Makers of small instruments, such as lens adjusters, dosing heads and sample shuttles, need to move a light load along a short straight line in small, repeatable increments. They have no room for a normal positioning axis and no budget for one. The product is a miniature linear stepper slider: motor, guide and moving carriage in one unit. The host machine supplies cover, driver and control. It counts steps and finds zero by running gently against an end stop.

The unit bolts down with two M3 screws from below, 64.5 mm apart on its centre line and tightened to 0.5 N m. Their ends may stand 3.2 mm above the mounting face. The load is centred on the carriage and held by two M3 screws that run along the travel, 13 mm apart and 13 mm above the mounting face. The host's current-limiting two-phase bridge connects through a keyed four-pole plug of 1.25 mm pitch. The axis runs for half of the time at most. Current is off at rest, and the load must then stay where it is.

| Item | Target or limit |
|---|---|
| Yearly volume | 20,000 |
| Working travel | 62 mm |
| Size without leads | at most 100 x 24 x 20 mm (length, width, height) |
| Mass | at most 60 g |
| Load, carried level | 0.2 kg |
| Thrust | 2 N working, 3 N peak |
| Speed | 10 mm/s at 2 N, 30 mm/s top |
| Increment | 0.03 mm or finer |
| Holding, current off | 2 N |
| Supply | 5 V, up to 12 V in some hosts |
| Power, cold windings | 2.4 W |
| Surrounding air | -20 to 50 °C |
| Cost to make | at most 12 euros |

---

### What the brief asks of the drive

Three demands fix the drive: increments of 0.03 mm, holding without current, and 3 N from a few watts. A belt fails the first. With 20 steps a turn, its pulley would need a circumference of 0.6 mm. A screw of 0.5 pitch gives 0.5/20 = 0.025 mm a step; a 1 mm pitch would give 0.05. I take M3 x 0.5, right-handed, running directly in the carriage. Top speed is then 30/0.5 = 60 turns a second, or 1,200 steps a second.

The lead angle is atan(0.5/(π x 2.675)) = 3.4°. The thread locks itself as long as its friction stays above about 0.05.

### A motor that fits under 20 mm

A hybrid stepper 20 mm square would fill the whole height and use most of the 60 g. A claw-pole can motor of 15 mm fits with its axis 10 mm above the mounting face. It is also made of stamped iron, which suits the cost limit.

Each phase has a drawn cup and a flat inner yoke with five claws each, round a coil on a moulded bobbin. The two halves use the same cup, yoke and bobbin, one set turned over, so one set of tools serves both. The claw angles place the phases 18° apart. A ten-pole magnet of 7.5 turns in a bore of 8, a gap of 0.25 mm.

The coil has 113 turns of 0.125 wire, 6.1 ohm. At 0.44 A the two phases take 2 x 0.44² x 6.1 = 2.4 W. I estimate 1.2 mN m of torque, still to be measured.

### Torque against thrust

With PTFE grease at a friction of 0.12, the thread needs 0.27 mN m per newton. I allow 0.2 for bearings and bushes.

- 2 N: 2 x 0.27 + 0.2 = 0.74 mN m
- 3 N: 3 x 0.27 + 0.2 = 1.01 mN m

Little is left at the peak, so friction elsewhere has to go.

### Two rods carry, the screw only pushes

If the screw also guided the carriage, the load would bend its 2.44 mm core. Two ground rods of 2.995 mm carry the weight instead. At mid-span each bears 1.1 N and sags 1.1 x 74.5³/(48 x 210,000 x 3.95) = 0.011 mm.

Plain bores in the carriage would be cheaper. At a friction of 0.15 the weight alone would add 0.3 N of drag, or 0.08 mN m, nearly half of the reserve at peak. I buy linear ball bushes, 3 x 7 x 10, rated at 69 N.

The rods lie 3.75 mm below the screw and 10.5 apart. In line with the screw, at the same centre distance of 6.45, they would be 12.9 apart, and carriage and bracket would grow by 2.4 mm.

### The carriage

It is milled from brass C360, 20 x 16 x 7.5 mm, and is nut, bush housing and load mount in one. Fifteen turns of thread share 3 N, about 0.1 MPa. A plastic block would save weight but need inserts for the load screws, with as little as 0.8 mm of wall round each bush. The brass is 2.5 mm shorter than the bushes, which saves about 4 g. An arch in the underside passes the host's screw ends with 0.14 mm to spare at their edges, as drawn. Its general tolerance of 0.1 and the rods' play of 0.05 can use that up, so the arch needs a closer tolerance or more height.

### Thrust on two balls

The screw must not float when thrust reverses, so a spring behind it presses with 4 N, above the 3 N peak. The front end then takes up to 4 + 3 = 7 N. On a shoulder of 1.33 mm mean radius this would cost 0.12 x 7 x 1.33 = 1.1 mN m, nearly the whole motor. A 1.5 mm ball in each end of the screw bears at a point instead: on a hard steel shim in front, on the spring's tongue behind.

The tongue is estimated at 6.6 N/mm. Shims from 0.2 to 0.8 mm, in tenths, take up 0.3 mm either way. Under ISO 2768-m the distance between the walls can use all of that, so it needs a closer tolerance, or the shims a wider range. After 0.25 mm of overload the rotor sleeve's flange meets the rear bearing.

The screw turns in an oiled sintered-bronze bearing behind and a moulded acetal cup in front. A third bearing in the motor wall would only fight these two. The nylon bush there centres the stator and clears the screw.

### One bent sheet as the frame

A U of 1.2 mm galvanised steel holds everything. A milled frame would need a long cycle for each piece; at 20,000 a year a progressive die is cheaper. The walls stand 74.5 mm apart: 62 of travel, 10 of bush, 0.9 of bearing flange and 1.6 spare.

The rod holes leave 0.7 mm to the wall's edge, less than the sheet's thickness, so they are pierced small and then sized. They are 3.1 mm wide. Rods pressed into holes with a position tolerance of 0.05 would bind the ball bushes, so the carriage lines the rods up and adhesive fixes them. The can closes their rear ends and staked lugs the front ones. Laser spots would crack the hardened 100Cr6.

### How the other pieces are made

Cups, yokes, rear plate, spring and shim are stamped. The rear plate's half-sheared pegs hold the spring, so it needs no screws. Bobbins are PPS-GF40, moulded round their pins, and bear soldering. The screw is stainless 304: its thread is rolled, then both ends are turned. The aluminium rotor sleeve is turned. Magnet, balls, ball bushes and plug are bought.

### Leads and terminals

Four pins leave the can at its seam and carry a small FR4 board. Four 0.9 mm leads run rearwards from it to the plug. Adhesive between board and can grips their insulation, so a pull does not reach the solder. Nothing electrical moves.

### Assembly and service

1. Wind the bobbins, close each half with its yoke, and weld the halves on a mandrel.
2. Press the front bush into the bracket, fit and weld the stator, and press in the tip bearing.
3. Bond the ball bushes in the carriage, hold it between the walls and pass the rods in from the far end.
4. Gauge the frame, lay in the shim, and turn the screw and rotor in from behind.
5. Weld on the rear plate with its bearing and spring.
6. Run the carriage to each wall, bond the rods and stake the lugs.
7. Solder board and leads, then secure them with adhesive.

Thread and rods can be greased in place. Otherwise the unit is replaced whole: two host screws, two load screws and a plug.

### Check against the brief

- **Volume:** to be tested in production; most pieces are stamped, moulded or bought, but the carriage is milled singly.
- **Travel:** met, 63.6 mm between stops. To keep 62 mm, the load's plate and screw heads must lie on the far side of the carriage and stand at most 4.1 mm off the brass; above 2.5 mm they can meet the far end before the bushes do. The screws must also end inside the brass. Can your load keep to this? If not, the walls must move apart.
- **Size:** met, 89.4 x 21.2 x 17.8 mm over rivets, solder and carriage.
- **Mass:** met, about 50 g.
- **Load:** met on strength; each bush carries 1.1 N of weight against 69 N. Peak thrust, 3 mm above the screw, adds 3 x 3/2 = 4.5 N mm of tilt to each.
- **Interfaces:** met for the mounting holes 64.5 mm apart, the load holes 13 apart and 13 high, and the keyed four-pole plug of 1.25 pitch. Room for the host's screw ends is met only as drawn, until the arch is changed as above.
- **Mounting torque:** to be tested; 0.5 N m pulls with about 0.5/(0.2 x 0.003) = 830 N on 2.4 turns of thread in the 1.2 mm base.
- **Thrust:** to be tested. At 135 °C, their hottest, the coils have 8.9 ohm each, and 0.44 A takes 8.9 x 0.44 = 3.9 V. A 5 V host keeps 1.1 V for its bridge and the motor's back-EMF. The 1.2 mN m then still stand against 1.01 at 3 N, less what the hot magnet loses. With 178 turns of 0.10 wire, 15 ohm cold and 20.3 at 110 °C, 3 N would leave the bridge only 5 - 20.3 x 0.28 x 1.01/1.2 = 0.22 V.
- **Speed:** to be tested, above all 30 mm/s at 5 V.
- **Increment:** met in one direction, 0.025 mm; missed on reversal, where backlash can swallow up to four steps. Can the host overrun every backward move by more than 0.1 mm and return? If not, the carriage needs a sprung second nut, and the motor more torque to turn it.
- **Holding:** to be tested with fresh grease and vibration.
- **Supply:** met at 12 V with the current limited to 0.44 A; 5 V needs the thrust test, as above. The host has to set this limit at 5 V too, where cold coils would otherwise draw 5/6.1 = 0.82 A each.
- **Power:** met cold, 2.4 W. Hot coils held at 0.44 A take 3.4 W.
- **Air:** to be tested. I estimate 135 °C in the coils at 50 °C and half duty, against 155 °C for class F wire. At -20 °C the test must show 3 N with stiff grease.
- **Cost:** not costed, so the 12 euros aren't shown; pieces and assembly must be priced before release. Stamped iron, shared motor parts and the thread cut in the carriage serve it.

Some weak spots stay open. The plain nut has an estimated 0.03 to 0.1 mm of backlash, so fine positions should be approached from one side. At full speed the thread can wedge when the carriage hits the motor wall; the host should home slowly on the far stop, and the motor wall needs a cushion unless you can rule out such a hit. On the far stop each bush overlaps the bearing flange by only 0.3 mm; the flange must grow if homing wears it. At full overload the spring reaches an estimated 1,100 MPa, so its drawing must name a temper that yields above this. Rods and thread are open to dirt, which your cover has to keep out.

The model that follows has the single plain nut. Please don't release it before the coils, at their hottest, have pushed 3 N on a 5 V host. The second nut holds it up only if your host can't approach from one side.

design.py (build123d, millimetres) builds the pieces and their assembly, and ends with product, the parts list, where each made piece names the folder of its shop programs. Its other words: bodies: what moves as one, the first standing still; joins: how the copies of a body hold; joints: a tree, each at 0 in the pose drawn; flexible: thin and springy; stops: copies that meet at the end of a range; couples: gears, screws, belts and cables; cables: drawn only; order: each copy with the way it comes from, and how far; show: about six seconds of the product at work; set: formed after fitting; in_place: wound, tied or threaded where it sits; carries: the load of its use; yearly: how many are made in a year; spec: the ratings, loads, sizes and flows of such a product; lead: screwed in along its way; drives: what moves each axis; tools: tool points with their payload; tolerances: datums, sizes and fits that matter, by piece.

FILE: design.py
"""Miniature linear stepper slider: a 15 mm claw-pole stepper turns an M3 screw that drives a brass carriage along two rods."""

import math

from build123d import *


# Layout: x along the screw from the inner face of the motor wall, z up from the underside of the base
SPAN = 74.5  # between the walls
AXIS_Z = 10
ROD_Y = 5.25
ROD_Z = 6.25
CARRIAGE_X = 38.8
OUTLET_ANGLE = 7  # the terminals point this far above the horizontal
PRESS = 0.04  # interference of a moulded spigot
MOULDED_PRESS_BAND = (-0.02, 0.055)  # a moulded spigot is tight in its H7 seat at any size
BOND_PLAY = 0.04  # room for the adhesive in a round seat

# Bracket
SHEET = 1.2
BEND_R = 1
BASE_W = 15.6
WALL_W = 15
FAR_WALL_H = 14
FAR_WALL_R = 0.4
SHOULDER_X = 1.6  # the base narrows to the walls' width here
NOTCH_X = 9.5
NOTCH_L = 8
NOTCH_DEPTH = 2
NOTCH_R = 0.3
MOUNT_D = 3  # tapped M3 through the whole sheet; the host's screws come from below, at 0.5 N m, and may stand 2 above the base
MOUNT_X = 5
MOUNT_XS = (MOUNT_X, SPAN - MOUNT_X)
WINDOW_W = 3.2  # eases each bend
WINDOW_TOP = 2.8
WINDOW_R = 0.5
SEAT_D = 4.5  # for the tip bearing and the front bush
LEAD_IN = 0.3
COIN_DEPTH = 0.05  # the die sets each bend along its foot

# Guide rods: plain, and loose in both walls until the carriage has lined them up
ROD_D = 2.995  # 3 g6, for the ball bushes
ROD_HOLE_D = 3.1
ROD_L = SPAN + 2 * SHEET  # from the motor's can to the outside of the far wall
ROD_CHAMFER = 0.3
STAKES = 3  # lugs of the far wall are staked over each rod's chamfer
STAKE_ARC = 70
STAKE_W = 0.4  # of the punch's mark
STAKE_DEPTH = 0.25

# Linear ball bush LM3UU, 3 x 7 x 10
BUSH_D = 7
BUSH_L = 10
BUSH_BORE = 3.04  # the sleeve; its balls touch the rod
BUSH_CHAMFER = 0.15
BUSH_SEAL_D = 5.4
BUSH_SEAL_DEPTH = 0.2

# Carriage
CARRIAGE_L = 7.5
CARRIAGE_W = 20
CARRIAGE_H = 16
CARRIAGE_Z = 1.8  # its underside
CARRIAGE_LOW_R = 4.5
CARRIAGE_TOP_R = 0.4
CARRIAGE_CHAMFER = 0.15
ARCH_H = 1.8  # in the underside, over the ends of the host's screws
ARCH_R = 4.5
BUSH_SEAT_D = BUSH_D + 0.1  # room for the adhesive
BORE_CHAMFER = 0.3
LOAD_Y = 6.5  # two M3 holes for the load
LOAD_Z = 13

# Stator
MOTOR_D = 15
CUP_H = 4.8
CUP_R = 0.5  # inside
CUP_WINDOW_W = 7
CUP_WINDOW_H = 1.7
KEY_W = 1.5  # opposite the terminals, a tab of each yoke lies in a notch of its cup's rim
KEY_NOTCH_W = KEY_W + 0.06

# Laser welds; angles count from the terminals over the top
SEAM_WELD_ANGLES = (92, -92)
SEAM_WELD_ARC = 70
SEAM_PULSES = 21
PULSE_R = 0.95  # each pulse leaves a low dome
PULSE_H = 0.1
SPOT_R = 0.65
SPOT_CENTRE = (6.95, 0, 0.25)  # in the groove round a cup's bottom
REAR_SPOT_ANGLES = (70, 190, 310)
WALL_SPOT_ANGLES = (150, 240, 285)

# Claws and inner yokes
IRON = 0.5  # sheet of cups and yokes
STATOR_BORE = 8
OPENING_D = 10.4  # between the claws' roots
CLAWS = 5  # on each cup and yoke: 20 steps a turn
STEP_ANGLE = 360 / (4 * CLAWS)
YOKE_CLAW_ANGLE = STEP_ANGLE / 2  # the rear half is turned over, so the phases lie one step apart
CUP_CLAW_ANGLE = 2 * STEP_ANGLE - YOKE_CLAW_ANGLE
CLAW_H = 3.6
CLAW_ROOT_W = 2.4
CLAW_TIP_W = 0.9
CLAW_R = 0.4
YOKE_D = MOTOR_D - 2 * IRON - 0.06
YOKE_FLAT = 6.2  # from the axis; keys the yoke to the terminal block
KEY_END = MOTOR_D / 2 - 0.1
DIMPLE_D = 0.7  # back to back, each yoke's dimple enters the other's hole: they centre the halves and set the step between them
DIMPLE_H = 0.3
DIMPLE_HOLE_D = 0.75
DIMPLE_Y = 6.1

# Pilots of the front bush and the rear bearing: five lobes reach between a cup's claws to the edge of its opening
PILOT_D = OPENING_D - 0.04
PILOT_H = 0.95
PILOT_CHAMFER = 0.4
LAND = 0.15  # a pressed chamfer ends in this flat
PILOT_CORE_D = 7.6
LOBE_W = 2.4
LOBE_R = 0.3

# Bobbin and coil, measured from the outside of the cup's bottom
BOBBIN_BORE = 9.4
BOBBIN_CHAMFER = 0.7
BOBBIN_WALL = 0.8
BARREL_D = BOBBIN_BORE + 2 * BOBBIN_WALL
BARREL_FILLET = 0.25
FLANGE_D = 13.8
FLANGE_CHAMFER = 0.4  # clears the corner of the cup
FLANGE_TAPER = 0.1
BOBBIN_TOP = CUP_H - IRON
BLOCK_W = CUP_WINDOW_W - 0.1
BLOCK_ROOT = YOKE_FLAT + 0.05
BLOCK_END = 9
COIL_D = 13.6

# Terminals
PIN_D = 0.5
PIN_L = 3.7
PIN_DEPTH = 1.8  # in the block
PIN_CHAMFER = 0.1
PIN_FLAT_L = 0.5  # a swaged end anchors the pin in the block
PIN_FLAT_T = 0.4 * PIN_D
PIN_FLAT_W = 2 * PIN_D
PIN_RUN_OUT = 1.2 * PIN_D
PIN_PITCH = 1.5
PIN_OFFSET = 0.6  # from the seam
PIN_YS = (-1.5 * PIN_PITCH, 0.5 * PIN_PITCH)  # on one bobbin

# Terminal board, about the middle of the pins
BOARD_L = 8
BOARD_W = 7.2
BOARD_T = 0.8
BOARD_R = 0.4
BOARD_FRONT = 2.4
BOARD_SEAT = 9.7  # from the motor's axis
BOARD_HOLE_D = 0.7
LEAD_X = -3.7
ROWS = [(1.5 - k) * PIN_PITCH for k in range(4)]  # A+, B+, A-, B-
PIN_HOLES = [(PIN_OFFSET if k % 2 else -PIN_OFFSET, y) for k, y in enumerate(ROWS)]
LEAD_HOLES = [(LEAD_X, y) for y in ROWS]
PAD_D = 1.6
LEAD_PAD_W = 1.2
SOLDER_H = 0.5
BEAD_R = 2  # adhesive on the terminal blocks
BEAD_H = 1.3
BEAD_X = 7
LEAD_D = 0.9  # 28 AWG
LEAD_SLOPE = 25  # the leads leave the board's back at this angle
COIL_WIRE_D = 0.125

# Adhesive between the board and the can: it props the board and grips the leads' insulation
BED_FRONT = -1.8
BED_TOP = (3.8, 6.8)
BED_FOOT = (2.4, 4)
BED_DEPTH = 2.6
BED_R = 0.5

# Plug, four poles at 1.25, to the outer sizes of Molex 51021
PLUG_L = 4
PLUG_W = 6.75
PLUG_H = 2.6
PLUG_RIB = 0.6
PLUG_CAVITY = 1
PLUG_PITCH = 1.25
PLUG_AT = (-36, 0, 0)

# Pivots: the screw turns in a journal at each end; a ball in each end bears at a point, on the spring behind and on the shim in front
JOURNAL_BORE = 2.4
JOURNAL_D = JOURNAL_BORE - BOND_PLAY  # the rear journal is also the seat of the rotor sleeve
JOURNAL_CHAMFER = 0.2
BALL_D = 1.5
BALL_PROUD = 0.35  # of its crown
BALL_POCKET_D = 1.55
DRILL_POINT = 118
BALL_POCKET_DEPTH = BALL_D / 2 * (1 + 1 / math.sin(math.radians(DRILL_POINT / 2))) - BALL_PROUD  # to the drill's point
SHIM_D = 2.3
SHIM_T = 0.5  # chosen from 0.2 to 0.8, in tenths, by the gauged depth from the motor's back to the tip bearing's floor

# Tip bearing
TIP_FLANGE_D = 6.8  # its face is flat to the edge, and stops both linear bushes
TIP_FLANGE_T = 0.9
TIP_BOSS_H = 0.9  # outside the wall
TIP_BOSS_R = 0.6
TIP_BORE = 2.5  # as moulded; the press closes it by its whole interference
TIP_BORE_BAND = (-0.01, 0.06)
TIP_BORE_DEPTH = 2.2

# Front bush
FRONT_BORE = 3.3
FRONT_SPIGOT_L = 0.9

# Rear cap
PLATE_T = 1.5
SPRING_T = 0.25
SPRING_D = 14.8

# Its pegs, the spring's tongue and the rear bearing
PLATE_HOLE_D = 6
PEG_D = 1.6
PEG_Y = 5.3
PEG_H = 0.9  # as half-sheared
RIVET_D = 2.4
RIVET_H = (PEG_H - SPRING_T) * (PEG_D / RIVET_D) ** 2
SPRING_HOLE_D = 1.7
TONGUE_EYE = (-2.8, 3)  # the slot round the tongue ends in two wide eyes, which spread the stress
TONGUE_EYE_R = 1.8
TONGUE_TIP_W = 1.2
TONGUE_SLOT = 0.8
TONGUE_BEND_X = TONGUE_EYE[0]  # between the eyes
TONGUE_BEND_R = 2
TONGUE_ANGLE = 2
TONGUE_FREE = 13  # degrees further than it sits: 0.6 at the ball, at 6.6 N/mm a preload of 4 N, above the peak thrust
TONGUE_L = 3.5  # beyond the bend
REAR_STEM_L = 1.1
REAR_STEM_D = PLATE_HOLE_D + 0.025  # h6 in H7: a light press, which leaves the journal its play

# Rotor
MAGNET_D = 7.5
MAGNET_BORE = 5
MAGNET_L = 6.4
SLEEVE_D = MAGNET_BORE - BOND_PLAY
SLEEVE_BORE = JOURNAL_BORE
SLEEVE_CHAMFER = 0.15
SLEEVE_FLANGE_D = 6
SLEEVE_FLANGE_T = 0.4  # an overload moves the rotor back by 0.25, until this flange meets the rear bearing; the tongue then bears 5.7 N, at 1100 MPa
SLEEVE_L = MAGNET_L + SLEEVE_FLANGE_T

# Lead screw, M3 x 0.5 to ISO 261, right-handed, rolled
SCREW_D = 3
CREST_D = SCREW_D - 0.04  # 6g
PITCH = 0.5
THREAD_DEPTH = 0.26
THREAD_ROOT_W = 0.12
TIP_JOURNAL_L = 1.5

# Stations along x
MOTOR_FRONT = -SHEET
SEAM_X = MOTOR_FRONT - CUP_H
MOTOR_REAR = SEAM_X - CUP_H
PLATE_BACK = MOTOR_REAR - PLATE_T
TIP_FACE = SPAN - TIP_FLANGE_T
SHIM_X = TIP_FACE + TIP_BORE_DEPTH - SHIM_T
MAGNET_X = SEAM_X - MAGNET_L / 2
SLEEVE_X = MAGNET_X - SLEEVE_FLANGE_T
TRAVEL = (-CARRIAGE_X, TIP_FACE - BUSH_L - CARRIAGE_X)

# The tongue's inner face leaves its bend here, measured from the back of the rear plate, and touches the rear ball
TONGUE_SIN, TONGUE_COS = math.sin(math.radians(TONGUE_ANGLE)), math.cos(math.radians(TONGUE_ANGLE))
TONGUE_KNEE = (TONGUE_BEND_X + TONGUE_BEND_R * TONGUE_SIN, TONGUE_BEND_R * (1 - TONGUE_COS))
REAR_BALL_X = PLATE_BACK + TONGUE_KNEE[1] + (BALL_D / 2 - TONGUE_KNEE[0] * TONGUE_SIN) / TONGUE_COS
TIP_BALL_X = SHIM_X - BALL_D / 2
SCREW_X = REAR_BALL_X - BALL_D / 2 + BALL_PROUD
SCREW_L = SHIM_X - BALL_PROUD - SCREW_X
SEAT_L = SLEEVE_X + SLEEVE_L - SCREW_X  # the sleeve stops on the end of the thread
THREAD_END = SCREW_L - TIP_JOURNAL_L - (CREST_D - JOURNAL_D) / 2

# Thread, journals and balls run in a synthetic PTFE grease, friction 0.12 at most: the thread takes 0.27 mN m a newton, bearings and bushes 0.2
THRUST = 2  # N, at 400 pulses a second: 0.74 of the motor's 1.2 mN m
PEAK_THRUST = 3  # 1.0 mN m

ON_BASE = (Align.CENTER, Align.CENTER, Align.MIN)
FROM_LEFT = (Align.MIN, Align.CENTER)


def half_section(points):
    """The face that a round piece is revolved from: (radius, z) corners."""
    with BuildSketch(Plane.XZ) as section:
        Polygon(*points, align=None)
    return section.sketch


def stake():
    """The lug on a rod's chamfer and the mark that the punch leaves beside it; the wall's outside is on z = 0."""
    hole, flat = ROD_HOLE_D / 2, ROD_D / 2 - ROD_CHAMFER
    sections = (half_section([(flat, 0), (hole, flat - hole), (hole + STAKE_W, flat - hole), (hole + STAKE_W, 0)]),
                half_section([(hole, 0), (hole + STAKE_W / 2, -STAKE_DEPTH), (hole + STAKE_W, 0)]))
    return [revolve(section, Axis.Z, STAKE_ARC) for section in sections]


def make_bracket(staked=True):
    outer_r = BEND_R + SHEET
    lug, mark = stake()
    with BuildPart() as bracket:
        # The U, at the walls' width
        with BuildSketch(Plane.XZ) as side:
            with Locations((SPAN / 2, 0)):
                Rectangle(SPAN + 2 * SHEET, AXIS_Z, align=(Align.CENTER, Align.MIN))
            fillet(side.vertices().group_by(Axis.Y)[0], outer_r)
            with Locations((SPAN / 2, SHEET + AXIS_Z)):
                RectangleRounded(SPAN, 2 * AXIS_Z, BEND_R, mode=Mode.SUBTRACT)
        extrude(amount=WALL_W / 2, both=True)
        # Round top of the motor wall, square top of the far wall
        with BuildSketch(Plane.YZ):
            with Locations((0, AXIS_Z)):
                Circle(WALL_W / 2)
                Rectangle(WALL_W, WALL_W, align=(Align.CENTER, Align.MAX), mode=Mode.SUBTRACT)
        extrude(amount=-SHEET)
        with BuildSketch(Plane.YZ.offset(SPAN)) as top:
            with Locations((0, AXIS_Z)):
                Rectangle(WALL_W, FAR_WALL_H - AXIS_Z, align=(Align.CENTER, Align.MIN))
            fillet(top.vertices().group_by(Axis.Y)[-1], FAR_WALL_R)
        extrude(amount=SHEET)
        # Base, with its notches and mounting holes
        with BuildSketch():
            with Locations((SPAN / 2, 0)):
                Rectangle(SPAN - 2 * SHOULDER_X, BASE_W)
        extrude(amount=SHEET)
        with BuildSketch():
            with Locations((SPAN / 2, 0)):
                with GridLocations(SPAN - 2 * NOTCH_X - NOTCH_L, BASE_W, 2, 2):
                    RectangleRounded(NOTCH_L, 2 * NOTCH_DEPTH, NOTCH_R)
        extrude(amount=SHEET, mode=Mode.SUBTRACT)
        with Locations(*[(x, 0, SHEET) for x in MOUNT_XS]):
            Hole(MOUNT_D / 2, SHEET)
        with BuildSketch(Plane.XY.offset(SHEET)):
            with Locations((SPAN / 2, 0)):
                with GridLocations(SPAN - BEND_R - SHOULDER_X, 0, 2, 1):
                    Rectangle(SHOULDER_X - BEND_R, BASE_W)
        extrude(amount=-COIN_DEPTH, mode=Mode.SUBTRACT)
        # A window through each bend, from the base up into the wall
        for x in (-SHEET, SPAN + SHEET):
            with BuildSketch():
                with Locations((x, 0)):
                    RectangleRounded(2 * (SHOULDER_X + SHEET), WINDOW_W, WINDOW_R)
            extrude(amount=outer_r, mode=Mode.SUBTRACT)
            with BuildSketch(Plane.YZ.offset(x)):
                RectangleRounded(WINDOW_W, 2 * WINDOW_TOP, WINDOW_R)
            extrude(amount=outer_r, both=True, mode=Mode.SUBTRACT)
        # Seats of the bearings and rods
        for x in (-SHEET, SPAN):
            with BuildSketch(Plane.YZ.offset(x)):
                with Locations((0, AXIS_Z)):
                    Circle(SEAT_D / 2)
                with Locations((-ROD_Y, ROD_Z), (ROD_Y, ROD_Z)):
                    Circle(ROD_HOLE_D / 2)
            extrude(amount=SHEET, mode=Mode.SUBTRACT)
        with Locations(Plane((-SHEET, 0, AXIS_Z), z_dir=(-1, 0, 0))):
            CounterSinkHole(SEAT_D / 2, SEAT_D / 2 + LEAD_IN, SHEET, counter_sink_angle=90)
        if staked:
            with Locations(Plane.YZ.offset(SPAN + SHEET)):
                with Locations((-ROD_Y, ROD_Z), (ROD_Y, ROD_Z)):
                    with PolarLocations(0, STAKES, 90 - STAKE_ARC / 2):
                        add(lug)
                        add(mark, mode=Mode.SUBTRACT)
    return bracket.part


def make_guide_rod():
    with BuildPart() as rod:
        Cylinder(ROD_D / 2, ROD_L, align=ON_BASE)
        chamfer(rod.edges().filter_by(GeomType.CIRCLE), ROD_CHAMFER)
    return rod.part


def make_linear_bush():
    with BuildPart() as bush:
        Cylinder(BUSH_D / 2, BUSH_L, align=ON_BASE)
        chamfer(bush.edges().filter_by(GeomType.CIRCLE), BUSH_CHAMFER)
        with Locations((0, 0, 0), (0, 0, BUSH_L - BUSH_SEAL_DEPTH)):  # the end seals lie a little inside the sleeve
            Cylinder(BUSH_SEAL_D / 2, BUSH_SEAL_DEPTH, align=ON_BASE, mode=Mode.SUBTRACT)
        Hole(BUSH_BORE / 2)
    return bush.part


# The carriage's holes and outline, about the screw
BUSH_BORES = [(-ROD_Y, ROD_Z - AXIS_Z), (ROD_Y, ROD_Z - AXIS_Z)]
LOAD_HOLES = [(-LOAD_Y, LOAD_Z - AXIS_Z), (LOAD_Y, LOAD_Z - AXIS_Z)]
CARRIAGE_LOW = CARRIAGE_Z - AXIS_Z
ARCH_CENTRE = CARRIAGE_LOW + ARCH_H - ARCH_R


def make_carriage():
    """The screw runs along z; y is up."""
    with BuildPart() as carriage:
        with BuildSketch() as outline:
            with Locations((0, CARRIAGE_LOW)):
                Rectangle(CARRIAGE_W, CARRIAGE_H, align=(Align.CENTER, Align.MIN))
            fillet(outline.vertices().group_by(Axis.Y)[0], CARRIAGE_LOW_R)
            fillet(outline.vertices().group_by(Axis.Y)[-1], CARRIAGE_TOP_R)
            with Locations((0, ARCH_CENTRE)):
                Circle(ARCH_R, mode=Mode.SUBTRACT)
        extrude(amount=CARRIAGE_L)
        ends = carriage.edges().group_by(Axis.Z)
        chamfer(ends[0] + ends[-1], CARRIAGE_CHAMFER)
        for face in (Plane.XY.offset(CARRIAGE_L), Plane.XY.rotated((0, 180, 0))):
            with Locations(face):
                with Locations(*BUSH_BORES):
                    CounterSinkHole(BUSH_SEAT_D / 2, BUSH_SEAT_D / 2 + BORE_CHAMFER, counter_sink_angle=90)
                with Locations((0, 0), *LOAD_HOLES):  # the nut and the load holes, M3 x 0.5
                    CounterSinkHole(SCREW_D / 2, SCREW_D / 2 + CARRIAGE_CHAMFER, counter_sink_angle=90)
    return carriage.part


def claw_plate(diameter, first_angle):
    """A ring of stator iron on z = 0, with five tapered claws bent up round the bore."""
    outer_r = CLAW_R + IRON
    root = STATOR_BORE / 2 + outer_r
    with BuildPart() as claw:
        with BuildSketch(Plane.XZ):
            with Locations((root, outer_r)):
                Circle(outer_r)
                Circle(CLAW_R, mode=Mode.SUBTRACT)
                Rectangle(outer_r, outer_r, align=Align.MAX, mode=Mode.INTERSECT)
            with Locations((root, 0)):
                Rectangle(IRON, IRON, align=Align.MIN)
        extrude(amount=CLAW_ROOT_W / 2, both=True)
        with BuildSketch(Plane.YZ.offset(STATOR_BORE / 2)):
            Polygon((-CLAW_ROOT_W / 2, outer_r), (CLAW_ROOT_W / 2, outer_r), (CLAW_TIP_W / 2, CLAW_H), (-CLAW_TIP_W / 2, CLAW_H), align=None)
        extrude(amount=IRON)
    with BuildPart() as plate:
        Cylinder(diameter / 2, IRON, align=ON_BASE)
        Hole(OPENING_D / 2)
        with PolarLocations(0, CLAWS, first_angle):
            add(claw.part)
    return plate.part


def can():
    """The outside of a stator cup."""
    with BuildPart() as body:
        Cylinder(MOTOR_D / 2, CUP_H, align=ON_BASE)
        fillet(body.edges().filter_by(GeomType.CIRCLE).sort_by(Axis.Z)[0], CUP_R + IRON)
    return body.part


def make_stator_cup():
    """Bottom on z = 0; the terminals leave toward +x."""
    outside, bottom = can(), claw_plate(MOTOR_D - 2 * (IRON + CUP_R), CUP_CLAW_ANGLE)
    with BuildPart() as cup:
        add(outside)
        offset(amount=-IRON, openings=cup.faces().sort_by(Axis.Z)[-1])
        Hole(OPENING_D / 2)
        add(bottom)
        with Locations((MOTOR_D / 2, 0, CUP_H)):  # half of the terminal window
            Box(MOTOR_D / 4, CUP_WINDOW_W, 2 * CUP_WINDOW_H, mode=Mode.SUBTRACT)
        with Locations((-MOTOR_D / 2, 0, CUP_H)):
            Box(MOTOR_D / 4, KEY_NOTCH_W, 2 * IRON, mode=Mode.SUBTRACT)
    return cup.part


def make_inner_yoke():
    """The seam is on z = 0."""
    plate = claw_plate(YOKE_D, YOKE_CLAW_ANGLE)
    with BuildPart() as yoke:
        add(plate)
        split(bisect_by=Plane.YZ.offset(YOKE_FLAT), keep=Keep.BOTTOM)
        with BuildSketch():
            with Locations((-KEY_END, 0)):
                Rectangle(KEY_END - YOKE_FLAT, KEY_W, align=FROM_LEFT)
        extrude(amount=IRON)
        with Locations((0, -DIMPLE_Y)):
            Hole(DIMPLE_HOLE_D / 2)
        with Locations((0, DIMPLE_Y, -DIMPLE_H)):  # half-sheared
            Cylinder(DIMPLE_D / 2, DIMPLE_H, align=ON_BASE)
            with Locations((0, 0, IRON)):
                Cylinder(DIMPLE_D / 2, DIMPLE_H, align=ON_BASE, mode=Mode.SUBTRACT)
    return yoke.part


def make_seam_weld():
    """A row of overlapping pulses on the can, about +x; z = 0 is the seam."""
    with BuildPart() as weld:
        with PolarLocations(MOTOR_D / 2 + PULSE_H - PULSE_R, SEAM_PULSES, -SEAM_WELD_ARC / 2, SEAM_WELD_ARC, endpoint=True):
            Sphere(PULSE_R, rotation=(0, 0, 180))
        Hole(MOTOR_D / 2)
    return weld.part


def make_spot_weld():
    """In the cup's coordinates, on +x."""
    cup = can()
    with BuildPart() as weld:
        with Locations(SPOT_CENTRE):
            Sphere(SPOT_R, rotation=(0, 0, 180))
        split(bisect_by=Plane.XY)
        add(cup, mode=Mode.SUBTRACT)
    return weld.part


WINDING_LOW = IRON + BOBBIN_WALL
WINDING_HIGH = BOBBIN_TOP - BOBBIN_WALL
PIN_Z = CUP_H - PIN_OFFSET
PIN_PLACES = [Location((BLOCK_END - PIN_DEPTH, y, PIN_Z), (0, 90, 0)) for y in PIN_YS]


def winding_room():
    """The section between the bobbin's flanges."""
    with BuildSketch(Plane.XZ) as room:
        Polygon((BARREL_D / 2, WINDING_LOW + FLANGE_TAPER), (FLANGE_D / 2, WINDING_LOW), (FLANGE_D / 2, WINDING_HIGH), (BARREL_D / 2, WINDING_HIGH - FLANGE_TAPER), align=None)
        fillet(room.vertices().group_by(Axis.X)[0], BARREL_FILLET)
    return room.sketch


def make_bobbin():
    """In the cup's coordinates."""
    room, pin = winding_room(), make_terminal_pin()
    with BuildPart() as bobbin:
        with Locations((0, 0, IRON)):
            Cylinder(FLANGE_D / 2, BOBBIN_TOP - IRON, align=ON_BASE)
        chamfer(bobbin.edges().filter_by(GeomType.CIRCLE).sort_by(Axis.Z)[0], FLANGE_CHAMFER)
        Hole(BOBBIN_BORE / 2)
        chamfer(bobbin.edges().filter_by(GeomType.CIRCLE).group_by(SortBy.RADIUS)[0], BOBBIN_CHAMFER)  # clears the claws' bends and the pilots
        revolve(room, Axis.Z, mode=Mode.SUBTRACT)
        # Terminal block, on a web from the inner flange
        with BuildSketch(Plane.XY.offset(WINDING_HIGH)):
            with Locations((BARREL_D / 2, 0)):
                Rectangle(BLOCK_END - BARREL_D / 2, BLOCK_W, align=FROM_LEFT)
        extrude(amount=BOBBIN_WALL)
        with BuildSketch(Plane.XY.offset(BOBBIN_TOP)):
            with Locations((BLOCK_ROOT, 0)):
                Rectangle(BLOCK_END - BLOCK_ROOT, BLOCK_W, align=FROM_LEFT)
        extrude(amount=IRON)
        with Locations(*PIN_PLACES):
            add(pin, mode=Mode.SUBTRACT)
    return bobbin.part


def make_coil():
    room = winding_room()
    with BuildPart() as coil:
        revolve(room, Axis.Z)
        Cylinder(COIL_D / 2, CUP_H, align=ON_BASE, mode=Mode.INTERSECT)
    return coil.part


def make_terminal_pin():
    with BuildPart() as pin:
        with BuildSketch(Plane.XY.offset(PIN_FLAT_L)) as flat:
            Rectangle(PIN_FLAT_T, PIN_FLAT_W)
        with BuildSketch(Plane.XY.offset(PIN_FLAT_L + PIN_RUN_OUT)) as wire:
            Circle(PIN_D / 2)
        loft()
        extrude(flat.sketch, amount=-PIN_FLAT_L)
        extrude(wire.sketch, amount=PIN_L - PIN_FLAT_L - PIN_RUN_OUT)
        chamfer(pin.edges().sort_by(Axis.Z)[-1], PIN_CHAMFER)
    return pin.part


def make_terminal_board():
    with BuildPart() as board:
        with BuildSketch():
            with Locations((BOARD_FRONT - BOARD_L / 2, 0)):
                RectangleRounded(BOARD_L, BOARD_W, BOARD_R)
            with Locations(*PIN_HOLES, *LEAD_HOLES):
                Circle(BOARD_HOLE_D / 2, mode=Mode.SUBTRACT)
        extrude(amount=BOARD_T)
    return board.part


def make_pin_solder():
    """The joint round a terminal pin; the board's outer face is on z = 0."""
    with BuildPart() as solder:
        with BuildSketch(Plane.XZ):
            Ellipse(PAD_D / 2, SOLDER_H)
            Rectangle(PAD_D, SOLDER_H, align=Align.MIN, mode=Mode.INTERSECT)
        revolve(axis=Axis.Z)
        with Locations((0, 0, -BOARD_T)):
            Cylinder(BOARD_HOLE_D / 2, BOARD_T, align=ON_BASE)
            Cylinder(PIN_D / 2, BLOCK_END - PIN_DEPTH + PIN_L - BOARD_SEAT, align=ON_BASE, mode=Mode.SUBTRACT)
    return solder.part


def make_lead_solder():
    """The joint on a lead's bared end; the board's outer face is on z = 0."""
    with BuildPart() as solder:
        with BuildSketch():
            SlotOverall(PAD_D, LEAD_PAD_W)
        extrude(amount=SOLDER_H)
        fillet(solder.edges().group_by(Axis.Z)[-1], 0.9 * SOLDER_H)
        with Locations((0, 0, -BOARD_T)):
            Cylinder(BOARD_HOLE_D / 2, BOARD_T, align=ON_BASE)
    return solder.part


def make_adhesive_bead():
    """It lies in the corner between the terminal blocks and the can; z = 0 is the seam."""
    with BuildPart() as bead:
        with Locations((BEAD_X, BLOCK_W / 2 + BEAD_H - BEAD_R, 0)):
            Sphere(BEAD_R, rotation=(90, 0, 0))
        split(bisect_by=Plane.XZ.offset(-BLOCK_W / 2), keep=Keep.BOTTOM)
        Hole(MOTOR_D / 2)
    return bead.part


LEAD_WAY = Vector(-math.cos(math.radians(LEAD_SLOPE)), 0, -math.sin(math.radians(LEAD_SLOPE)))


def make_lead_adhesive():
    """In the board's coordinates."""
    with BuildPart() as bed:
        for z, size in ((0, BED_TOP), (-BED_DEPTH, BED_FOOT)):
            with BuildSketch(Plane.XY.offset(z)):
                with Locations((BED_FRONT, 0)):
                    RectangleRounded(*size, BED_R, align=(Align.MAX, Align.CENTER))
        loft()
        with Locations((LEAD_X, 0, -BOARD_SEAT)):  # the can
            Cylinder(MOTOR_D / 2, BOARD_L, rotation=(0, 90, 0), mode=Mode.SUBTRACT)
        with Locations(*[Plane((x, y, 0), z_dir=LEAD_WAY) for x, y in LEAD_HOLES]):
            Cylinder(LEAD_D / 2, BOARD_L, mode=Mode.SUBTRACT)
    return bed.part


def make_plug():
    """The leads enter at x = 0; two ribs on top key it."""
    with BuildPart() as plug:
        Box(PLUG_L, PLUG_W, PLUG_H, align=(Align.MAX, Align.CENTER, Align.MIN))
        with Locations(*[(-PLUG_L / 2, way * (PLUG_W - PLUG_RIB) / 2, PLUG_H) for way in (-1, 1)]):
            Box(PLUG_L, PLUG_RIB, PLUG_RIB, align=ON_BASE)
        for x, size, depth in ((0, PLUG_CAVITY, -PLUG_CAVITY), (-PLUG_L, PLUG_CAVITY / 2, PLUG_CAVITY)):
            with BuildSketch(Plane.YZ.offset(x)):
                with Locations((0, PLUG_H / 2)):
                    with GridLocations(PLUG_PITCH, 0, len(ROWS), 1):
                        Rectangle(size, size)
            extrude(amount=depth, mode=Mode.SUBTRACT)
    return plug.part


def make_lead_screw():
    """Along z from its rear end."""
    journal, root_r, r, pocket = JOURNAL_D / 2, CREST_D / 2 - THREAD_DEPTH, CREST_D / 2, BALL_POCKET_D / 2
    end = [(0, BALL_POCKET_DEPTH), (pocket, BALL_POCKET_DEPTH - pocket / math.tan(math.radians(DRILL_POINT / 2))), (pocket, 0), (journal - JOURNAL_CHAMFER, 0), (journal, JOURNAL_CHAMFER)]
    section = half_section([*end, (journal, SEAT_L), (r, SEAT_L), (r, THREAD_END), (journal, SCREW_L - TIP_JOURNAL_L), *[(x, SCREW_L - z) for x, z in reversed(end)]])
    rise = THREAD_DEPTH + 0.03
    mouth = THREAD_ROOT_W / 2 + rise * math.tan(math.radians(30))
    with BuildPart() as groove:
        with BuildLine():
            path = Helix(PITCH, PITCH, r)
        with BuildSketch(Plane.XZ):
            Polygon((root_r, -THREAD_ROOT_W / 2), (root_r + rise, -mouth), (root_r + rise, mouth), (root_r, THREAD_ROOT_W / 2), align=None)
        sweep(path=path, is_frenet=True)
    turns = math.ceil((THREAD_END - SEAT_L) / PITCH) + 3  # it runs out at both ends
    with BuildPart() as screw:
        revolve(section, Axis.Z)
        with Locations(*[(0, 0, THREAD_END + (1 - k) * PITCH) for k in range(turns)]):
            add(groove.part, mode=Mode.SUBTRACT)
    return screw.part


def make_pivot_ball():
    with BuildPart() as ball:
        Sphere(BALL_D / 2)
    return ball.part


def make_rotor_sleeve():
    """Flange on z = 0."""
    with BuildPart() as sleeve:
        Cylinder(SLEEVE_FLANGE_D / 2, SLEEVE_FLANGE_T, align=ON_BASE)
        Cylinder(SLEEVE_D / 2, SLEEVE_L, align=ON_BASE)
        chamfer(sleeve.edges().filter_by(GeomType.CIRCLE).sort_by(Axis.Z)[-1], BORE_CHAMFER)
        with Locations(Plane.XY.rotated((180, 0, 0)), Plane.XY.offset(SLEEVE_L)):
            CounterSinkHole(SLEEVE_BORE / 2, SLEEVE_BORE / 2 + SLEEVE_CHAMFER, counter_sink_angle=90)
    return sleeve.part


def make_rotor_magnet():
    with BuildPart() as magnet:
        Cylinder(MAGNET_D / 2, MAGNET_L, align=ON_BASE)
        Hole(MAGNET_BORE / 2)
    return magnet.part


def make_thrust_shim():
    with BuildPart() as shim:
        Cylinder(SHIM_D / 2, SHIM_T, align=ON_BASE)
    return shim.part


def make_tip_bearing():
    """The flange's face is on z = 0."""
    with BuildPart() as bearing:
        Cylinder(TIP_FLANGE_D / 2, TIP_FLANGE_T, align=ON_BASE)
        Cylinder((SEAT_D + PRESS) / 2, TIP_FLANGE_T + SHEET + TIP_BOSS_H, align=ON_BASE)
        fillet(bearing.edges().filter_by(GeomType.CIRCLE).sort_by(Axis.Z)[-1], TIP_BOSS_R)
        with Locations(Plane.XY.rotated((180, 0, 0))):
            CounterSinkHole(TIP_BORE / 2, TIP_BORE / 2 + LEAD_IN, TIP_BORE_DEPTH, counter_sink_angle=90)
    return bearing.part


def pilot_outline():
    with BuildSketch() as outline:
        Circle(PILOT_CORE_D / 2)
        with PolarLocations(0, CLAWS, CUP_CLAW_ANGLE + 180 / CLAWS):
            Rectangle(PILOT_D, LOBE_W, align=FROM_LEFT)
        Circle(PILOT_D / 2, mode=Mode.INTERSECT)
        fillet([corner for flank in outline.edges().filter_by(GeomType.LINE) for corner in flank.vertices()], LOBE_R)
    return outline.sketch


def pilot():
    """In the cup's coordinates: the lobed flange, with a lead-in on the lobes' ends."""
    outline, r = pilot_outline(), PILOT_D / 2
    lead_in = half_section([(r - LAND - PILOT_CHAMFER, PILOT_H), (r - LAND, PILOT_H - PILOT_CHAMFER), (r + LAND, PILOT_H - PILOT_CHAMFER), (r + LAND, PILOT_H)])
    with BuildPart() as flange:
        extrude(outline, amount=PILOT_H)
        revolve(lead_in, Axis.Z, mode=Mode.SUBTRACT)
    return flange.part


def make_front_bush():
    """In the front cup's coordinates: the spigot points to -z."""
    flange = pilot()
    with BuildPart() as bush:
        with Locations((0, 0, -FRONT_SPIGOT_L)):
            Cylinder((SEAT_D + PRESS) / 2, FRONT_SPIGOT_L, align=ON_BASE)
        chamfer(bush.edges().filter_by(GeomType.CIRCLE).sort_by(Axis.Z)[0], JOURNAL_CHAMFER)
        add(flange)
        Hole(FRONT_BORE / 2)
    return bush.part


def make_rear_bearing():
    """In the rear cup's coordinates: the stem points to -z."""
    flange, r, bore, c = pilot(), REAR_STEM_D / 2, JOURNAL_BORE / 2, JOURNAL_CHAMFER
    stem = half_section([(0, 0), (0, -REAR_STEM_L), (r - LAND - c, -REAR_STEM_L), (r - LAND, c - REAR_STEM_L), (r, c - REAR_STEM_L), (r, 0)])
    mouth = half_section([(0, PILOT_H), (0, PILOT_H - c), (bore + LAND, PILOT_H - c), (bore + LAND + c, PILOT_H)])
    with BuildPart() as bearing:
        revolve(stem, Axis.Z)
        add(flange)
        revolve(mouth, Axis.Z, mode=Mode.SUBTRACT)
        Hole(bore)
    return bearing.part


PEGS = [(0, -PEG_Y), (0, PEG_Y)]


def make_rear_plate(staked=True):
    """The motor's side is on z = 0."""
    with BuildPart() as plate:
        Cylinder(MOTOR_D / 2, PLATE_T, align=ON_BASE)
        Hole(PLATE_HOLE_D / 2)
        with Locations(*PEGS):  # half-sheared: a pit in front, a peg behind
            Cylinder(PEG_D / 2, PLATE_T + (SPRING_T if staked else PEG_H), align=ON_BASE)
            Cylinder(PEG_D / 2, PEG_H, align=ON_BASE, mode=Mode.SUBTRACT)
            if staked:
                with Locations((0, 0, PLATE_T + SPRING_T)):
                    Cylinder(RIVET_D / 2, RIVET_H, align=ON_BASE)
    return plate.part


TONGUE_BEND_L = math.radians(TONGUE_ANGLE) * (TONGUE_BEND_R + SPRING_T / 2)
TONGUE_FLAT_TIP = TONGUE_BEND_X + TONGUE_BEND_L + TONGUE_L

# On each side the slot tapers from an eye to a round corner beside the tongue's tip
EYE, CORNER = Vector(TONGUE_EYE), Vector(TONGUE_FLAT_TIP + TONGUE_SLOT / 2, (TONGUE_TIP_W + TONGUE_SLOT) / 2)
SLOT_SPREAD = math.degrees(math.acos((TONGUE_EYE_R - TONGUE_SLOT / 2) / (CORNER - EYE).length))
SLOT_OUT, SLOT_IN = ((CORNER - EYE).normalized().rotate(Axis.Z, way * SLOT_SPREAD) for way in (1, -1))
TONGUE_WAIST = EYE.Y + TONGUE_EYE_R / SLOT_IN.Y  # half its width at the bend


def tongue_slot():
    """In the flat."""
    with BuildSketch() as slot:
        with Locations(EYE):
            Circle(TONGUE_EYE_R)
        with Locations(CORNER):
            Circle(TONGUE_SLOT / 2)
        Polygon(EYE + SLOT_IN * TONGUE_EYE_R, CORNER + SLOT_IN * TONGUE_SLOT / 2, CORNER + SLOT_OUT * TONGUE_SLOT / 2, EYE + SLOT_OUT * TONGUE_EYE_R, align=None)
        mirror(about=Plane.XZ)
        with Locations((CORNER.X, 0)):
            Rectangle(TONGUE_SLOT, 2 * CORNER.Y)
    return slot.sketch


def make_preload_spring():
    """It lies under z = 0; the tongue rises toward the motor."""
    slot, knee_x = tongue_slot(), TONGUE_BEND_X + TONGUE_BEND_L
    with BuildSketch() as tongue:  # beyond its bend, from x = 0
        Rectangle(TONGUE_L, 2 * TONGUE_WAIST, align=FROM_LEFT)
        with Locations((-knee_x, 0)):
            add(slot, mode=Mode.SUBTRACT)
    with BuildPart() as spring:
        with BuildSketch():
            Circle(SPRING_D / 2)
            add(slot, mode=Mode.SUBTRACT)
            with Locations((TONGUE_BEND_X, 0)):
                Rectangle(CORNER.X - TONGUE_BEND_X, 2 * TONGUE_WAIST, align=FROM_LEFT, mode=Mode.SUBTRACT)
            with Locations(*PEGS):
                Circle(SPRING_HOLE_D / 2, mode=Mode.SUBTRACT)
        extrude(amount=-SPRING_T)
        with BuildSketch(Plane.YZ.offset(TONGUE_BEND_X)):
            Rectangle(2 * TONGUE_WAIST, SPRING_T, align=(Align.CENTER, Align.MAX))
        revolve(axis=Axis((TONGUE_BEND_X, 0, TONGUE_BEND_R), (0, -1, 0)), revolution_arc=TONGUE_ANGLE)
        with BuildSketch(Plane((TONGUE_KNEE[0], 0, TONGUE_KNEE[1]), x_dir=(TONGUE_COS, 0, TONGUE_SIN), z_dir=(-TONGUE_SIN, 0, TONGUE_COS))):
            add(tongue.sketch)
        extrude(amount=-SPRING_T)
    return spring.part


OUTLET = Vector(0, -math.cos(math.radians(OUTLET_ANGLE)), math.sin(math.radians(OUTLET_ANGLE)))


def on_axis(x, way):
    """A place on the motor's axis: z points along the screw (way 1) or against it (-1), x toward the terminals."""
    return Plane((x, 0, AXIS_Z), x_dir=OUTLET, z_dir=(way, 0, 0)).location


def along_x(x, y, z):
    return Plane.YZ.shift_origin((0, y, z)).offset(x).location

HALVES = [on_axis(MOTOR_FRONT, -1), on_axis(MOTOR_REAR, 1)]
BOARD_PLANE = Plane(Vector(SEAM_X, 0, AXIS_Z) + OUTLET * BOARD_SEAT, x_dir=(1, 0, 0), z_dir=OUTLET)

if __name__ == "__main__":
    rod, bush, ball, pin = make_guide_rod(), make_linear_bush(), make_pivot_ball(), make_terminal_pin()
    cup, yoke, bobbin, coil = make_stator_cup(), make_inner_yoke(), make_bobbin(), make_coil()
    pin_solder, lead_solder, seam, spot = make_pin_solder(), make_lead_solder(), make_seam_weld(), make_spot_weld()
    assembly = Compound(children=[
        Location((0, 0, 0)) * make_bracket(),  # Bracket-1
        *[along_x(MOTOR_FRONT, y, ROD_Z) * rod for y in (-ROD_Y, ROD_Y)],  # Guide rod
        along_x(TIP_FACE, 0, AXIS_Z) * make_tip_bearing(),  # Tip bearing-1
        along_x(SHIM_X, 0, AXIS_Z) * make_thrust_shim(),  # Thrust shim-1
        HALVES[0] * make_front_bush(),  # Front bush-1
        *[half * cup for half in HALVES],  # Stator cup
        *[half * Location((0, 0, CUP_H), (180, 0, 0)) * yoke for half in HALVES],  # Inner yoke
        *[on_axis(SEAM_X, -1) * Rot(Z=angle) * seam for angle in SEAM_WELD_ANGLES],  # Seam weld
        *[HALVES[0] * Rot(Z=angle) * spot for angle in WALL_SPOT_ANGLES],  # Spot weld
        *[HALVES[1] * Rot(Z=-angle) * spot for angle in REAR_SPOT_ANGLES],  # Spot weld
        *[half * bobbin for half in HALVES],  # Bobbin
        *[half * coil for half in HALVES],  # Coil
        *[half * place * pin for half in HALVES for place in PIN_PLACES],  # Terminal pin
        BOARD_PLANE.location * make_terminal_board(),  # Terminal board-1
        *[BOARD_PLANE.location * Pos(x, y, BOARD_T) * pin_solder for x, y in PIN_HOLES],  # Pin solder
        *[BOARD_PLANE.location * Pos(x, y, BOARD_T) * lead_solder for x, y in LEAD_HOLES],  # Lead solder
        on_axis(SEAM_X, -1) * make_adhesive_bead(),  # Adhesive bead-1
        BOARD_PLANE.location * make_lead_adhesive(),  # Lead adhesive-1
        HALVES[1] * make_rear_bearing(),  # Rear bearing-1
        on_axis(MOTOR_REAR, -1) * make_rear_plate(),  # Rear plate-1
        on_axis(PLATE_BACK, 1) * make_preload_spring(),  # Preload spring-1
        on_axis(SCREW_X, 1) * make_lead_screw(),  # Lead screw-1
        on_axis(SLEEVE_X, 1) * make_rotor_sleeve(),  # Rotor sleeve-1
        on_axis(MAGNET_X, 1) * make_rotor_magnet(),  # Rotor magnet-1
        *[on_axis(x, 1) * ball for x in (TIP_BALL_X, REAR_BALL_X)],  # Pivot ball
        along_x(CARRIAGE_X, 0, AXIS_Z) * make_carriage(),  # Carriage-1
        *[along_x(CARRIAGE_X, y, ROD_Z) * bush for y in (-ROD_Y, ROD_Y)],  # Linear bush
        Location(PLUG_AT) * make_plug(),  # Plug-1
    ])


def lead(k, finish):
    """From its hole in the terminal board, out behind the motor and down to the plug."""
    x, y = LEAD_HOLES[k]
    back = Vector(-1, 0, 0)
    pad = BOARD_PLANE.from_local_coords((x, y, 0))
    clear = BOARD_PLANE.from_local_coords(Vector(x, y, 0) + LEAD_WAY * 3)
    bunch = BOARD_PLANE.from_local_coords((x - 9, 0.65 * y + 0.8, -3.8))
    pole = Vector(PLUG_AT) + Vector(-PLUG_CAVITY, y / PIN_PITCH * PLUG_PITCH, PLUG_H / 2)
    inward = (clear - pad).normalized()
    return {"d": LEAD_D, "finish": finish, "through": [["frame", pad, inward], ["frame", clear, inward], ["frame", bunch, inward], ["frame", pole, back]]}


def coil_end(half, y):
    """From the top layer of a coil, through the window and along the block to its pin."""
    plane, z = Plane(half), WINDING_HIGH - 2 * COIL_WIRE_D
    way = [(math.sqrt((COIL_D / 2) ** 2 - y ** 2), y, z), (BLOCK_END - 0.2, y, z), ((BLOCK_END + BOARD_SEAT) / 2, y, PIN_Z - PIN_D / 2)]
    return {"d": COIL_WIRE_D, "finish": "copper", "through": [["frame", plane.from_local_coords(point), heading] for point, heading in zip(way, (OUTLET, OUTLET, plane.z_dir))]}


def outward(angle):
    """Away from the motor's axis, so many degrees from the terminals over the top."""
    return OUTLET.rotate(Axis.X, -angle)


def stator_half(n):
    """The steps that build one phase; 1 is the front half."""
    way = -1 if n == 1 else 1
    return [
        {"group": f"winding {n}", "steps": [
            {"put": [f"Terminal pin-{2 * n - 1}", f"Terminal pin-{2 * n}"]},
            {"put": [f"Bobbin-{n}"], "from": -OUTLET, "travel": 4},
            {"put": [f"Coil-{n}"], "in_place": "wound"}]},
        {"group": f"phase {n}", "steps": [
            {"put": [f"Stator cup-{n}"]},
            {"put": [f"@winding {n}"], "from": [way, 0, 0], "travel": 8},
            {"put": [f"Inner yoke-{n}"], "from": [way, 0, 0], "travel": 8}]}]


product = {
    "name": "Miniature linear stepper slider",
    "yearly": 20000,
    "pieces": {
        "Bracket": {"folder": "bracket", "material": "galvanised steel DX51D", "finish": "zinc steel", "set": True},
        "Guide rod": {"folder": "guide_rod", "material": "bearing steel 100Cr6", "finish": "polished steel"},
        "Tip bearing": {"folder": "tip_bearing", "material": "acetal (POM)", "finish": "white plastic"},
        "Thrust shim": {"folder": "thrust_shim", "material": "stainless spring steel 301", "finish": "stainless steel"},
        "Front bush": {"folder": "front_bush", "material": "PA6", "finish": "black plastic"},
        "Stator cup": {"folder": "stator_cup", "material": "galvanised steel DX51D", "finish": "zinc steel"},
        "Inner yoke": {"folder": "inner_yoke", "material": "galvanised steel DX51D", "finish": "zinc steel"},
        "Bobbin": {"folder": "bobbin", "material": "PPS-GF40", "finish": "#cdbf94 plastic"},
        "Coil": {"bought": "stepper stator winding, 113 turns of 0.125 enamelled copper wire, class F, 6.1 ohm, 0.44 A", "material": "copper", "finish": "copper", "grams": 0.5},  # only the wire is bought; it is wound on the bobbin
        "Terminal pin": {"folder": "terminal_pin", "material": "brass C260", "finish": "tin"},
        "Terminal board": {"folder": "terminal_board", "material": "FR4", "finish": "green plastic"},
        "Seam weld": {"bought": "laser welding wire 0.3, mild steel, as a seam", "material": "mild steel S235", "finish": "blackened steel", "grams": 0.004},
        "Spot weld": {"bought": "laser welding wire 0.3, mild steel, as a spot", "material": "mild steel S235", "finish": "blackened steel", "grams": 0.002},
        "Pin solder": {"bought": "lead-free solder SAC305", "material": "tin", "finish": "tin", "grams": 0.006},
        "Lead solder": {"bought": "lead-free solder SAC305 on the bared lead", "material": "tin", "finish": "tin", "grams": 0.007},
        "Adhesive bead": {"bought": "clear epoxy resin adhesive", "material": "epoxy resin", "finish": "clear", "grams": 0.007},
        "Lead adhesive": {"bought": "clear epoxy resin adhesive, round the leads", "material": "epoxy resin", "finish": "clear", "grams": 0.04},
        "Rear bearing": {"folder": "rear_bearing", "material": "sintered bronze", "finish": "bronze"},
        "Rear plate": {"folder": "rear_plate", "material": "galvanised steel DX51D", "finish": "zinc steel", "set": True},
        "Preload spring": {"folder": "preload_spring", "material": "stainless spring steel 301", "finish": "stainless steel", "flexible": True},
        "Lead screw": {"folder": "lead_screw", "material": "stainless steel 304", "finish": "stainless steel",
                       "threads": [{"male": True, "d": SCREW_D, "pitch": PITCH, "from": [0, 0, THREAD_END], "to": [0, 0, SEAT_L]}]},
        "Rotor sleeve": {"folder": "rotor_sleeve", "material": "aluminium 6061-T6", "finish": "aluminium"},
        "Rotor magnet": {"bought": "ring magnet 7.5 x 5 x 6.4, bonded neodymium, 10 poles, stepper rotor", "material": "neodymium", "finish": "dark grey paint", "grams": 0.95},
        "Pivot ball": {"bought": "BALL 1.5"},
        "Carriage": {"folder": "carriage", "material": "brass C360", "finish": "brass",
                     "threads": [{"male": False, "d": SCREW_D, "pitch": PITCH, "from": [0, 0, 0], "to": [0, 0, CARRIAGE_L]}]},
        "Linear bush": {"bought": "linear ball bush 3 x 7 x 10, standard, 69 N", "material": "bearing steel", "finish": "ground steel", "grams": 1.4},
        "Plug": {"bought": "keyed crimp plug, 4 poles, 1.25 pitch, 1 A", "material": "PA6", "finish": "white plastic", "grams": 0.1},
    },
    "bodies": {
        "frame": ["Bracket-1"],
        "rotor": ["Lead screw-1", "Rotor sleeve-1", "Rotor magnet-1", "Pivot ball-1", "Pivot ball-2"],
        "carriage": ["Carriage-1", "Linear bush-1", "Linear bush-2"],
    },
    "joins": [
        *[["Bracket-1", f"Guide rod-{n}", "stake"] for n in (1, 2)],
        *[[f"Guide rod-{n}", "Bracket-1", "glue"] for n in (1, 2)],
        ["Tip bearing-1", "Bracket-1", "press"], ["Front bush-1", "Bracket-1", "press"], ["Rear bearing-1", "Rear plate-1", "press"],
        # Pulsed laser welds: two short seams across the cups' rims, three spots at the wall and three at the rear plate
        ["Stator cup-1", "Stator cup-2", "weld"], ["Stator cup-1", "Bracket-1", "weld"], ["Rear plate-1", "Stator cup-2", "weld"],
        *[[f"Seam weld-{n}", "Stator cup-1", "weld"] for n in (1, 2)],
        *[[f"Spot weld-{n}", f"Stator cup-{(n + 2) // 3}", "weld"] for n in range(1, 7)],
        ["Rear plate-1", "Preload spring-1", "stake"],
        *[[f"Coil-{n}", f"Bobbin-{n}", "linked"] for n in (1, 2)],
        *[[f"Terminal pin-{n}", f"Bobbin-{(n + 1) // 2}", "overmould"] for n in (1, 2, 3, 4)],
        *[[f"Terminal pin-{n}", "Terminal board-1", "solder"] for n in (1, 2, 3, 4)],
        *[[f"{end} solder-{n}", "Terminal board-1", "solder"] for end in ("Pin", "Lead") for n in (1, 2, 3, 4)],
        ["Adhesive bead-1", "Bobbin-1", "glue"], ["Adhesive bead-1", "Bobbin-2", "glue"],
        ["Lead adhesive-1", "Terminal board-1", "glue"], ["Lead adhesive-1", "Stator cup-2", "glue"],
        ["Rotor sleeve-1", "Lead screw-1", "glue"], ["Rotor magnet-1", "Rotor sleeve-1", "glue"],
        ["Linear bush-1", "Carriage-1", "glue"], ["Linear bush-2", "Carriage-1", "glue"],
    ],
    "joints": [
        {"name": "slide", "type": "slide", "on": "frame", "moves": "carriage", "at": [CARRIAGE_X, 0, AXIS_Z], "axis": [1, 0, 0], "range": TRAVEL},
        {"name": "screw", "type": "hinge", "on": "frame", "moves": "rotor", "at": [SEAM_X, 0, AXIS_Z], "axis": [1, 0, 0]},
    ],
    "stops": [  # the host homes slowly on the far one, which the spring cushions: at full speed the thread can wedge on the motor wall
        {"joint": "slide", "at": TRAVEL[0], "between": ["Carriage-1", "Bracket-1"]},
        {"joint": "slide", "at": TRAVEL[1], "between": ["Linear bush-1", "Tip bearing-1"]},
    ],
    "couples": [{"follows": "screw", "drive": "slide", "ratio": -360 / PITCH, "between": ["Lead screw-1", "Carriage-1"]}],
    "drives": [{"joint": "slide", "by": ["Coil-1", "Rotor magnet-1"], "rated": THRUST, "peak": PEAK_THRUST, "speed": 30, "brake": False}],
    "tools": [{"on": "Carriage-1", "at": [CARRIAGE_X, 0, LOAD_Z], "payload_kg": 0.2}],
    # Supply: 5 to 12 V from the host's dual H-bridge, limited to 0.44 A a phase; plug (1 A), leads (28 AWG) and tracks bear it.
    # Phase A, rear coil, 6.1 ohm: red (A+) and white (A-), plug poles 1 and 3, board tracks 1 and 3, the rear bobbin's pins.
    # Phase B, front coil, 6.1 ohm: brown (B+) and black (B-), plug poles 2 and 4, board tracks 2 and 4, the front bobbin's pins.
    # Heat: 2.4 W cold and 3.4 W hot. It runs half of the time at most, with the current off at rest: the can stays within 40 K of the air, and in air of 50 C the coils reach 135 C.
    # No brake, encoder or sensor: the thread locks itself, and the host counts steps and stops the axis by disabling its bridges.
    "cables": [
        *[lead(k, finish) for k, finish in enumerate(("red plastic", "#5a1c18 plastic", "white plastic", "black plastic"))],
        *[coil_end(half, y) for half in HALVES for y in PIN_YS],
    ],
    "order": [
        *stator_half(1),
        *stator_half(2),
        {"group": "stator", "steps": [  # welded on a mandrel that sizes the claws of both halves in line
            {"put": ["@phase 1"]},
            {"put": ["@phase 2"], "from": [-1, 0, 0], "travel": 8},
            *[{"put": [f"Seam weld-{n}"], "from": outward(angle), "travel": 3} for n, angle in enumerate(SEAM_WELD_ANGLES, 1)]]},
        {"group": "carriage", "steps": [  # it lies on a plate, which stops the bushes flush, and two gauge pins hold them parallel until the adhesive has set
            {"put": ["Carriage-1"]},
            {"put": ["Linear bush-1", "Linear bush-2"], "from": [1, 0, 0], "travel": 12}]},
        {"group": "magnet", "steps": [{"put": ["Rotor sleeve-1"]}, {"put": ["Rotor magnet-1"], "from": [1, 0, 0], "travel": 10}]},
        {"group": "rotor", "steps": [  # grease keeps the balls in their pockets
            {"put": ["Lead screw-1"]},
            {"put": ["@magnet"], "from": [-1, 0, 0], "travel": 12},
            {"put": ["Pivot ball-1"], "from": [1, 0, 0], "travel": 4},
            {"put": ["Pivot ball-2"], "from": [-1, 0, 0], "travel": 4}]},
        {"group": "rear cap", "steps": [
            {"put": ["Rear plate-1"]},
            {"put": ["Rear bearing-1"], "from": [1, 0, 0], "travel": 4},
            {"put": ["Preload spring-1"], "from": [-1, 0, 0], "travel": 4}]},
        {"put": ["Bracket-1"]},
        {"put": ["Front bush-1"], "from": [-1, 0, 0], "travel": 6},
        {"put": ["@stator"], "from": [-1, 0, 0], "travel": 8},
        *[{"put": [f"Spot weld-{n}"], "from": outward(angle), "travel": 3} for n, angle in enumerate(WALL_SPOT_ANGLES, 1)],
        {"put": ["Tip bearing-1"], "from": [-1, 0, 0], "travel": 6},
        {"put": ["@carriage"], "from": [0, 0, 1], "travel": 25},
        {"put": ["Guide rod-1", "Guide rod-2"], "from": [1, 0, 0], "travel": 80},  # they stop on the can, and stay loose for now
        {"put": ["Thrust shim-1"], "from": [-1, 0, 0], "travel": 6},  # a probe through the motor gauges the frame and picks its thickness: the rotor then lies within 0.1 of its place
        {"put": ["@rotor"], "from": [-1, 0, 0], "travel": 92, "lead": PITCH, "at": [SEAM_X, 0, AXIS_Z]},
        {"put": ["@rear cap"], "from": [-1, 0, 0], "travel": 6},
        *[{"put": [f"Spot weld-{n}"], "from": outward(angle), "travel": 3} for n, angle in enumerate(REAR_SPOT_ANGLES, 4)],
        # The carriage is now run to each wall in turn and lines the rods up there, while adhesive wicks into their seats and sets; then the lugs are staked
        {"put": ["Terminal board-1"], "from": OUTLET, "travel": 5},
        *[{"put": [f"{end} solder-{n}"], "from": OUTLET, "travel": 3} for end in ("Pin", "Lead") for n in (1, 2, 3, 4)],  # melted in place
        {"put": ["Adhesive bead-1"], "in_place": "poured"},
        {"put": ["Lead adhesive-1"], "in_place": "poured"},
        {"put": ["Plug-1"], "from": [0, 0, 1], "travel": 10},  # crimped to the leads beforehand
    ],
    "show": [
        {"move": {"slide": TRAVEL[1] - 1}, "seconds": 1.5},
        {"move": {"slide": TRAVEL[0] + 1}, "seconds": 3},
        {"move": {"slide": 0}, "seconds": 2},
    ],
    "tolerances": {
        "Bracket": {"general": "ISO 2768-mK", "datums": [[SPAN / 2, 0, 0], [0, 0, FAR_WALL_H], [SPAN / 2, BASE_W / 2, SHEET / 2]], "features": [
            *[{"at": [x, 0, AXIS_Z], "d": SEAT_D, "size": "H7", "position": 0.05} for x in (-SHEET / 2, SPAN + SHEET / 2)],
            *[{"at": [x, y, ROD_Z], "d": ROD_HOLE_D, "size": "H11", "position": 0.05} for x in (-SHEET / 2, SPAN + SHEET / 2) for y in (-ROD_Y, ROD_Y)]]},
        "Carriage": {"general": "ISO 2768-fH", "datums": [[0, LOAD_Z - AXIS_Z, CARRIAGE_L], [0, CARRIAGE_LOW + CARRIAGE_H, CARRIAGE_L / 2], [CARRIAGE_W / 2, 0, CARRIAGE_L / 2]], "features": [
            {"at": [x, y, CARRIAGE_L / 2], "d": BUSH_SEAT_D, "size": "H8", "position": 0.03} for x, y in BUSH_BORES]},
        "Tip bearing": {"datums": [[(SEAT_D + TIP_FLANGE_D) / 4, 0, TIP_FLANGE_T]], "features": [
            {"at": [0, 0, TIP_FLANGE_T + SHEET / 2], "d": SEAT_D + PRESS, "size": MOULDED_PRESS_BAND},
            {"at": [0, 0, TIP_BORE_DEPTH / 2], "d": TIP_BORE, "size": TIP_BORE_BAND}]},
        "Front bush": {"datums": [[(SEAT_D + PILOT_CORE_D) / 4, 0, 0]], "features": [
            {"at": [0, 0, -FRONT_SPIGOT_L / 2], "d": SEAT_D + PRESS, "size": MOULDED_PRESS_BAND}]},
    },
    "carries": [{"on": ["Carriage-1"], "newtons": 2}],  # the payload's weight
    "spec": {
        "grams": 50,
        "volts": 5,
        "watts": 2.4,
        "celsius": [-20, 50],
        "work": [{"drive": "slide", "by": "motor", "out": "slide", "travel": 62, "newtons": THRUST, "rated": PEAK_THRUST}],
        "loads": [{"on": "Carriage-1", "newtons": PEAK_THRUST, "way": [-1, 0, 0], "at": [CARRIAGE_X, 0, LOAD_Z]}],
    },
}
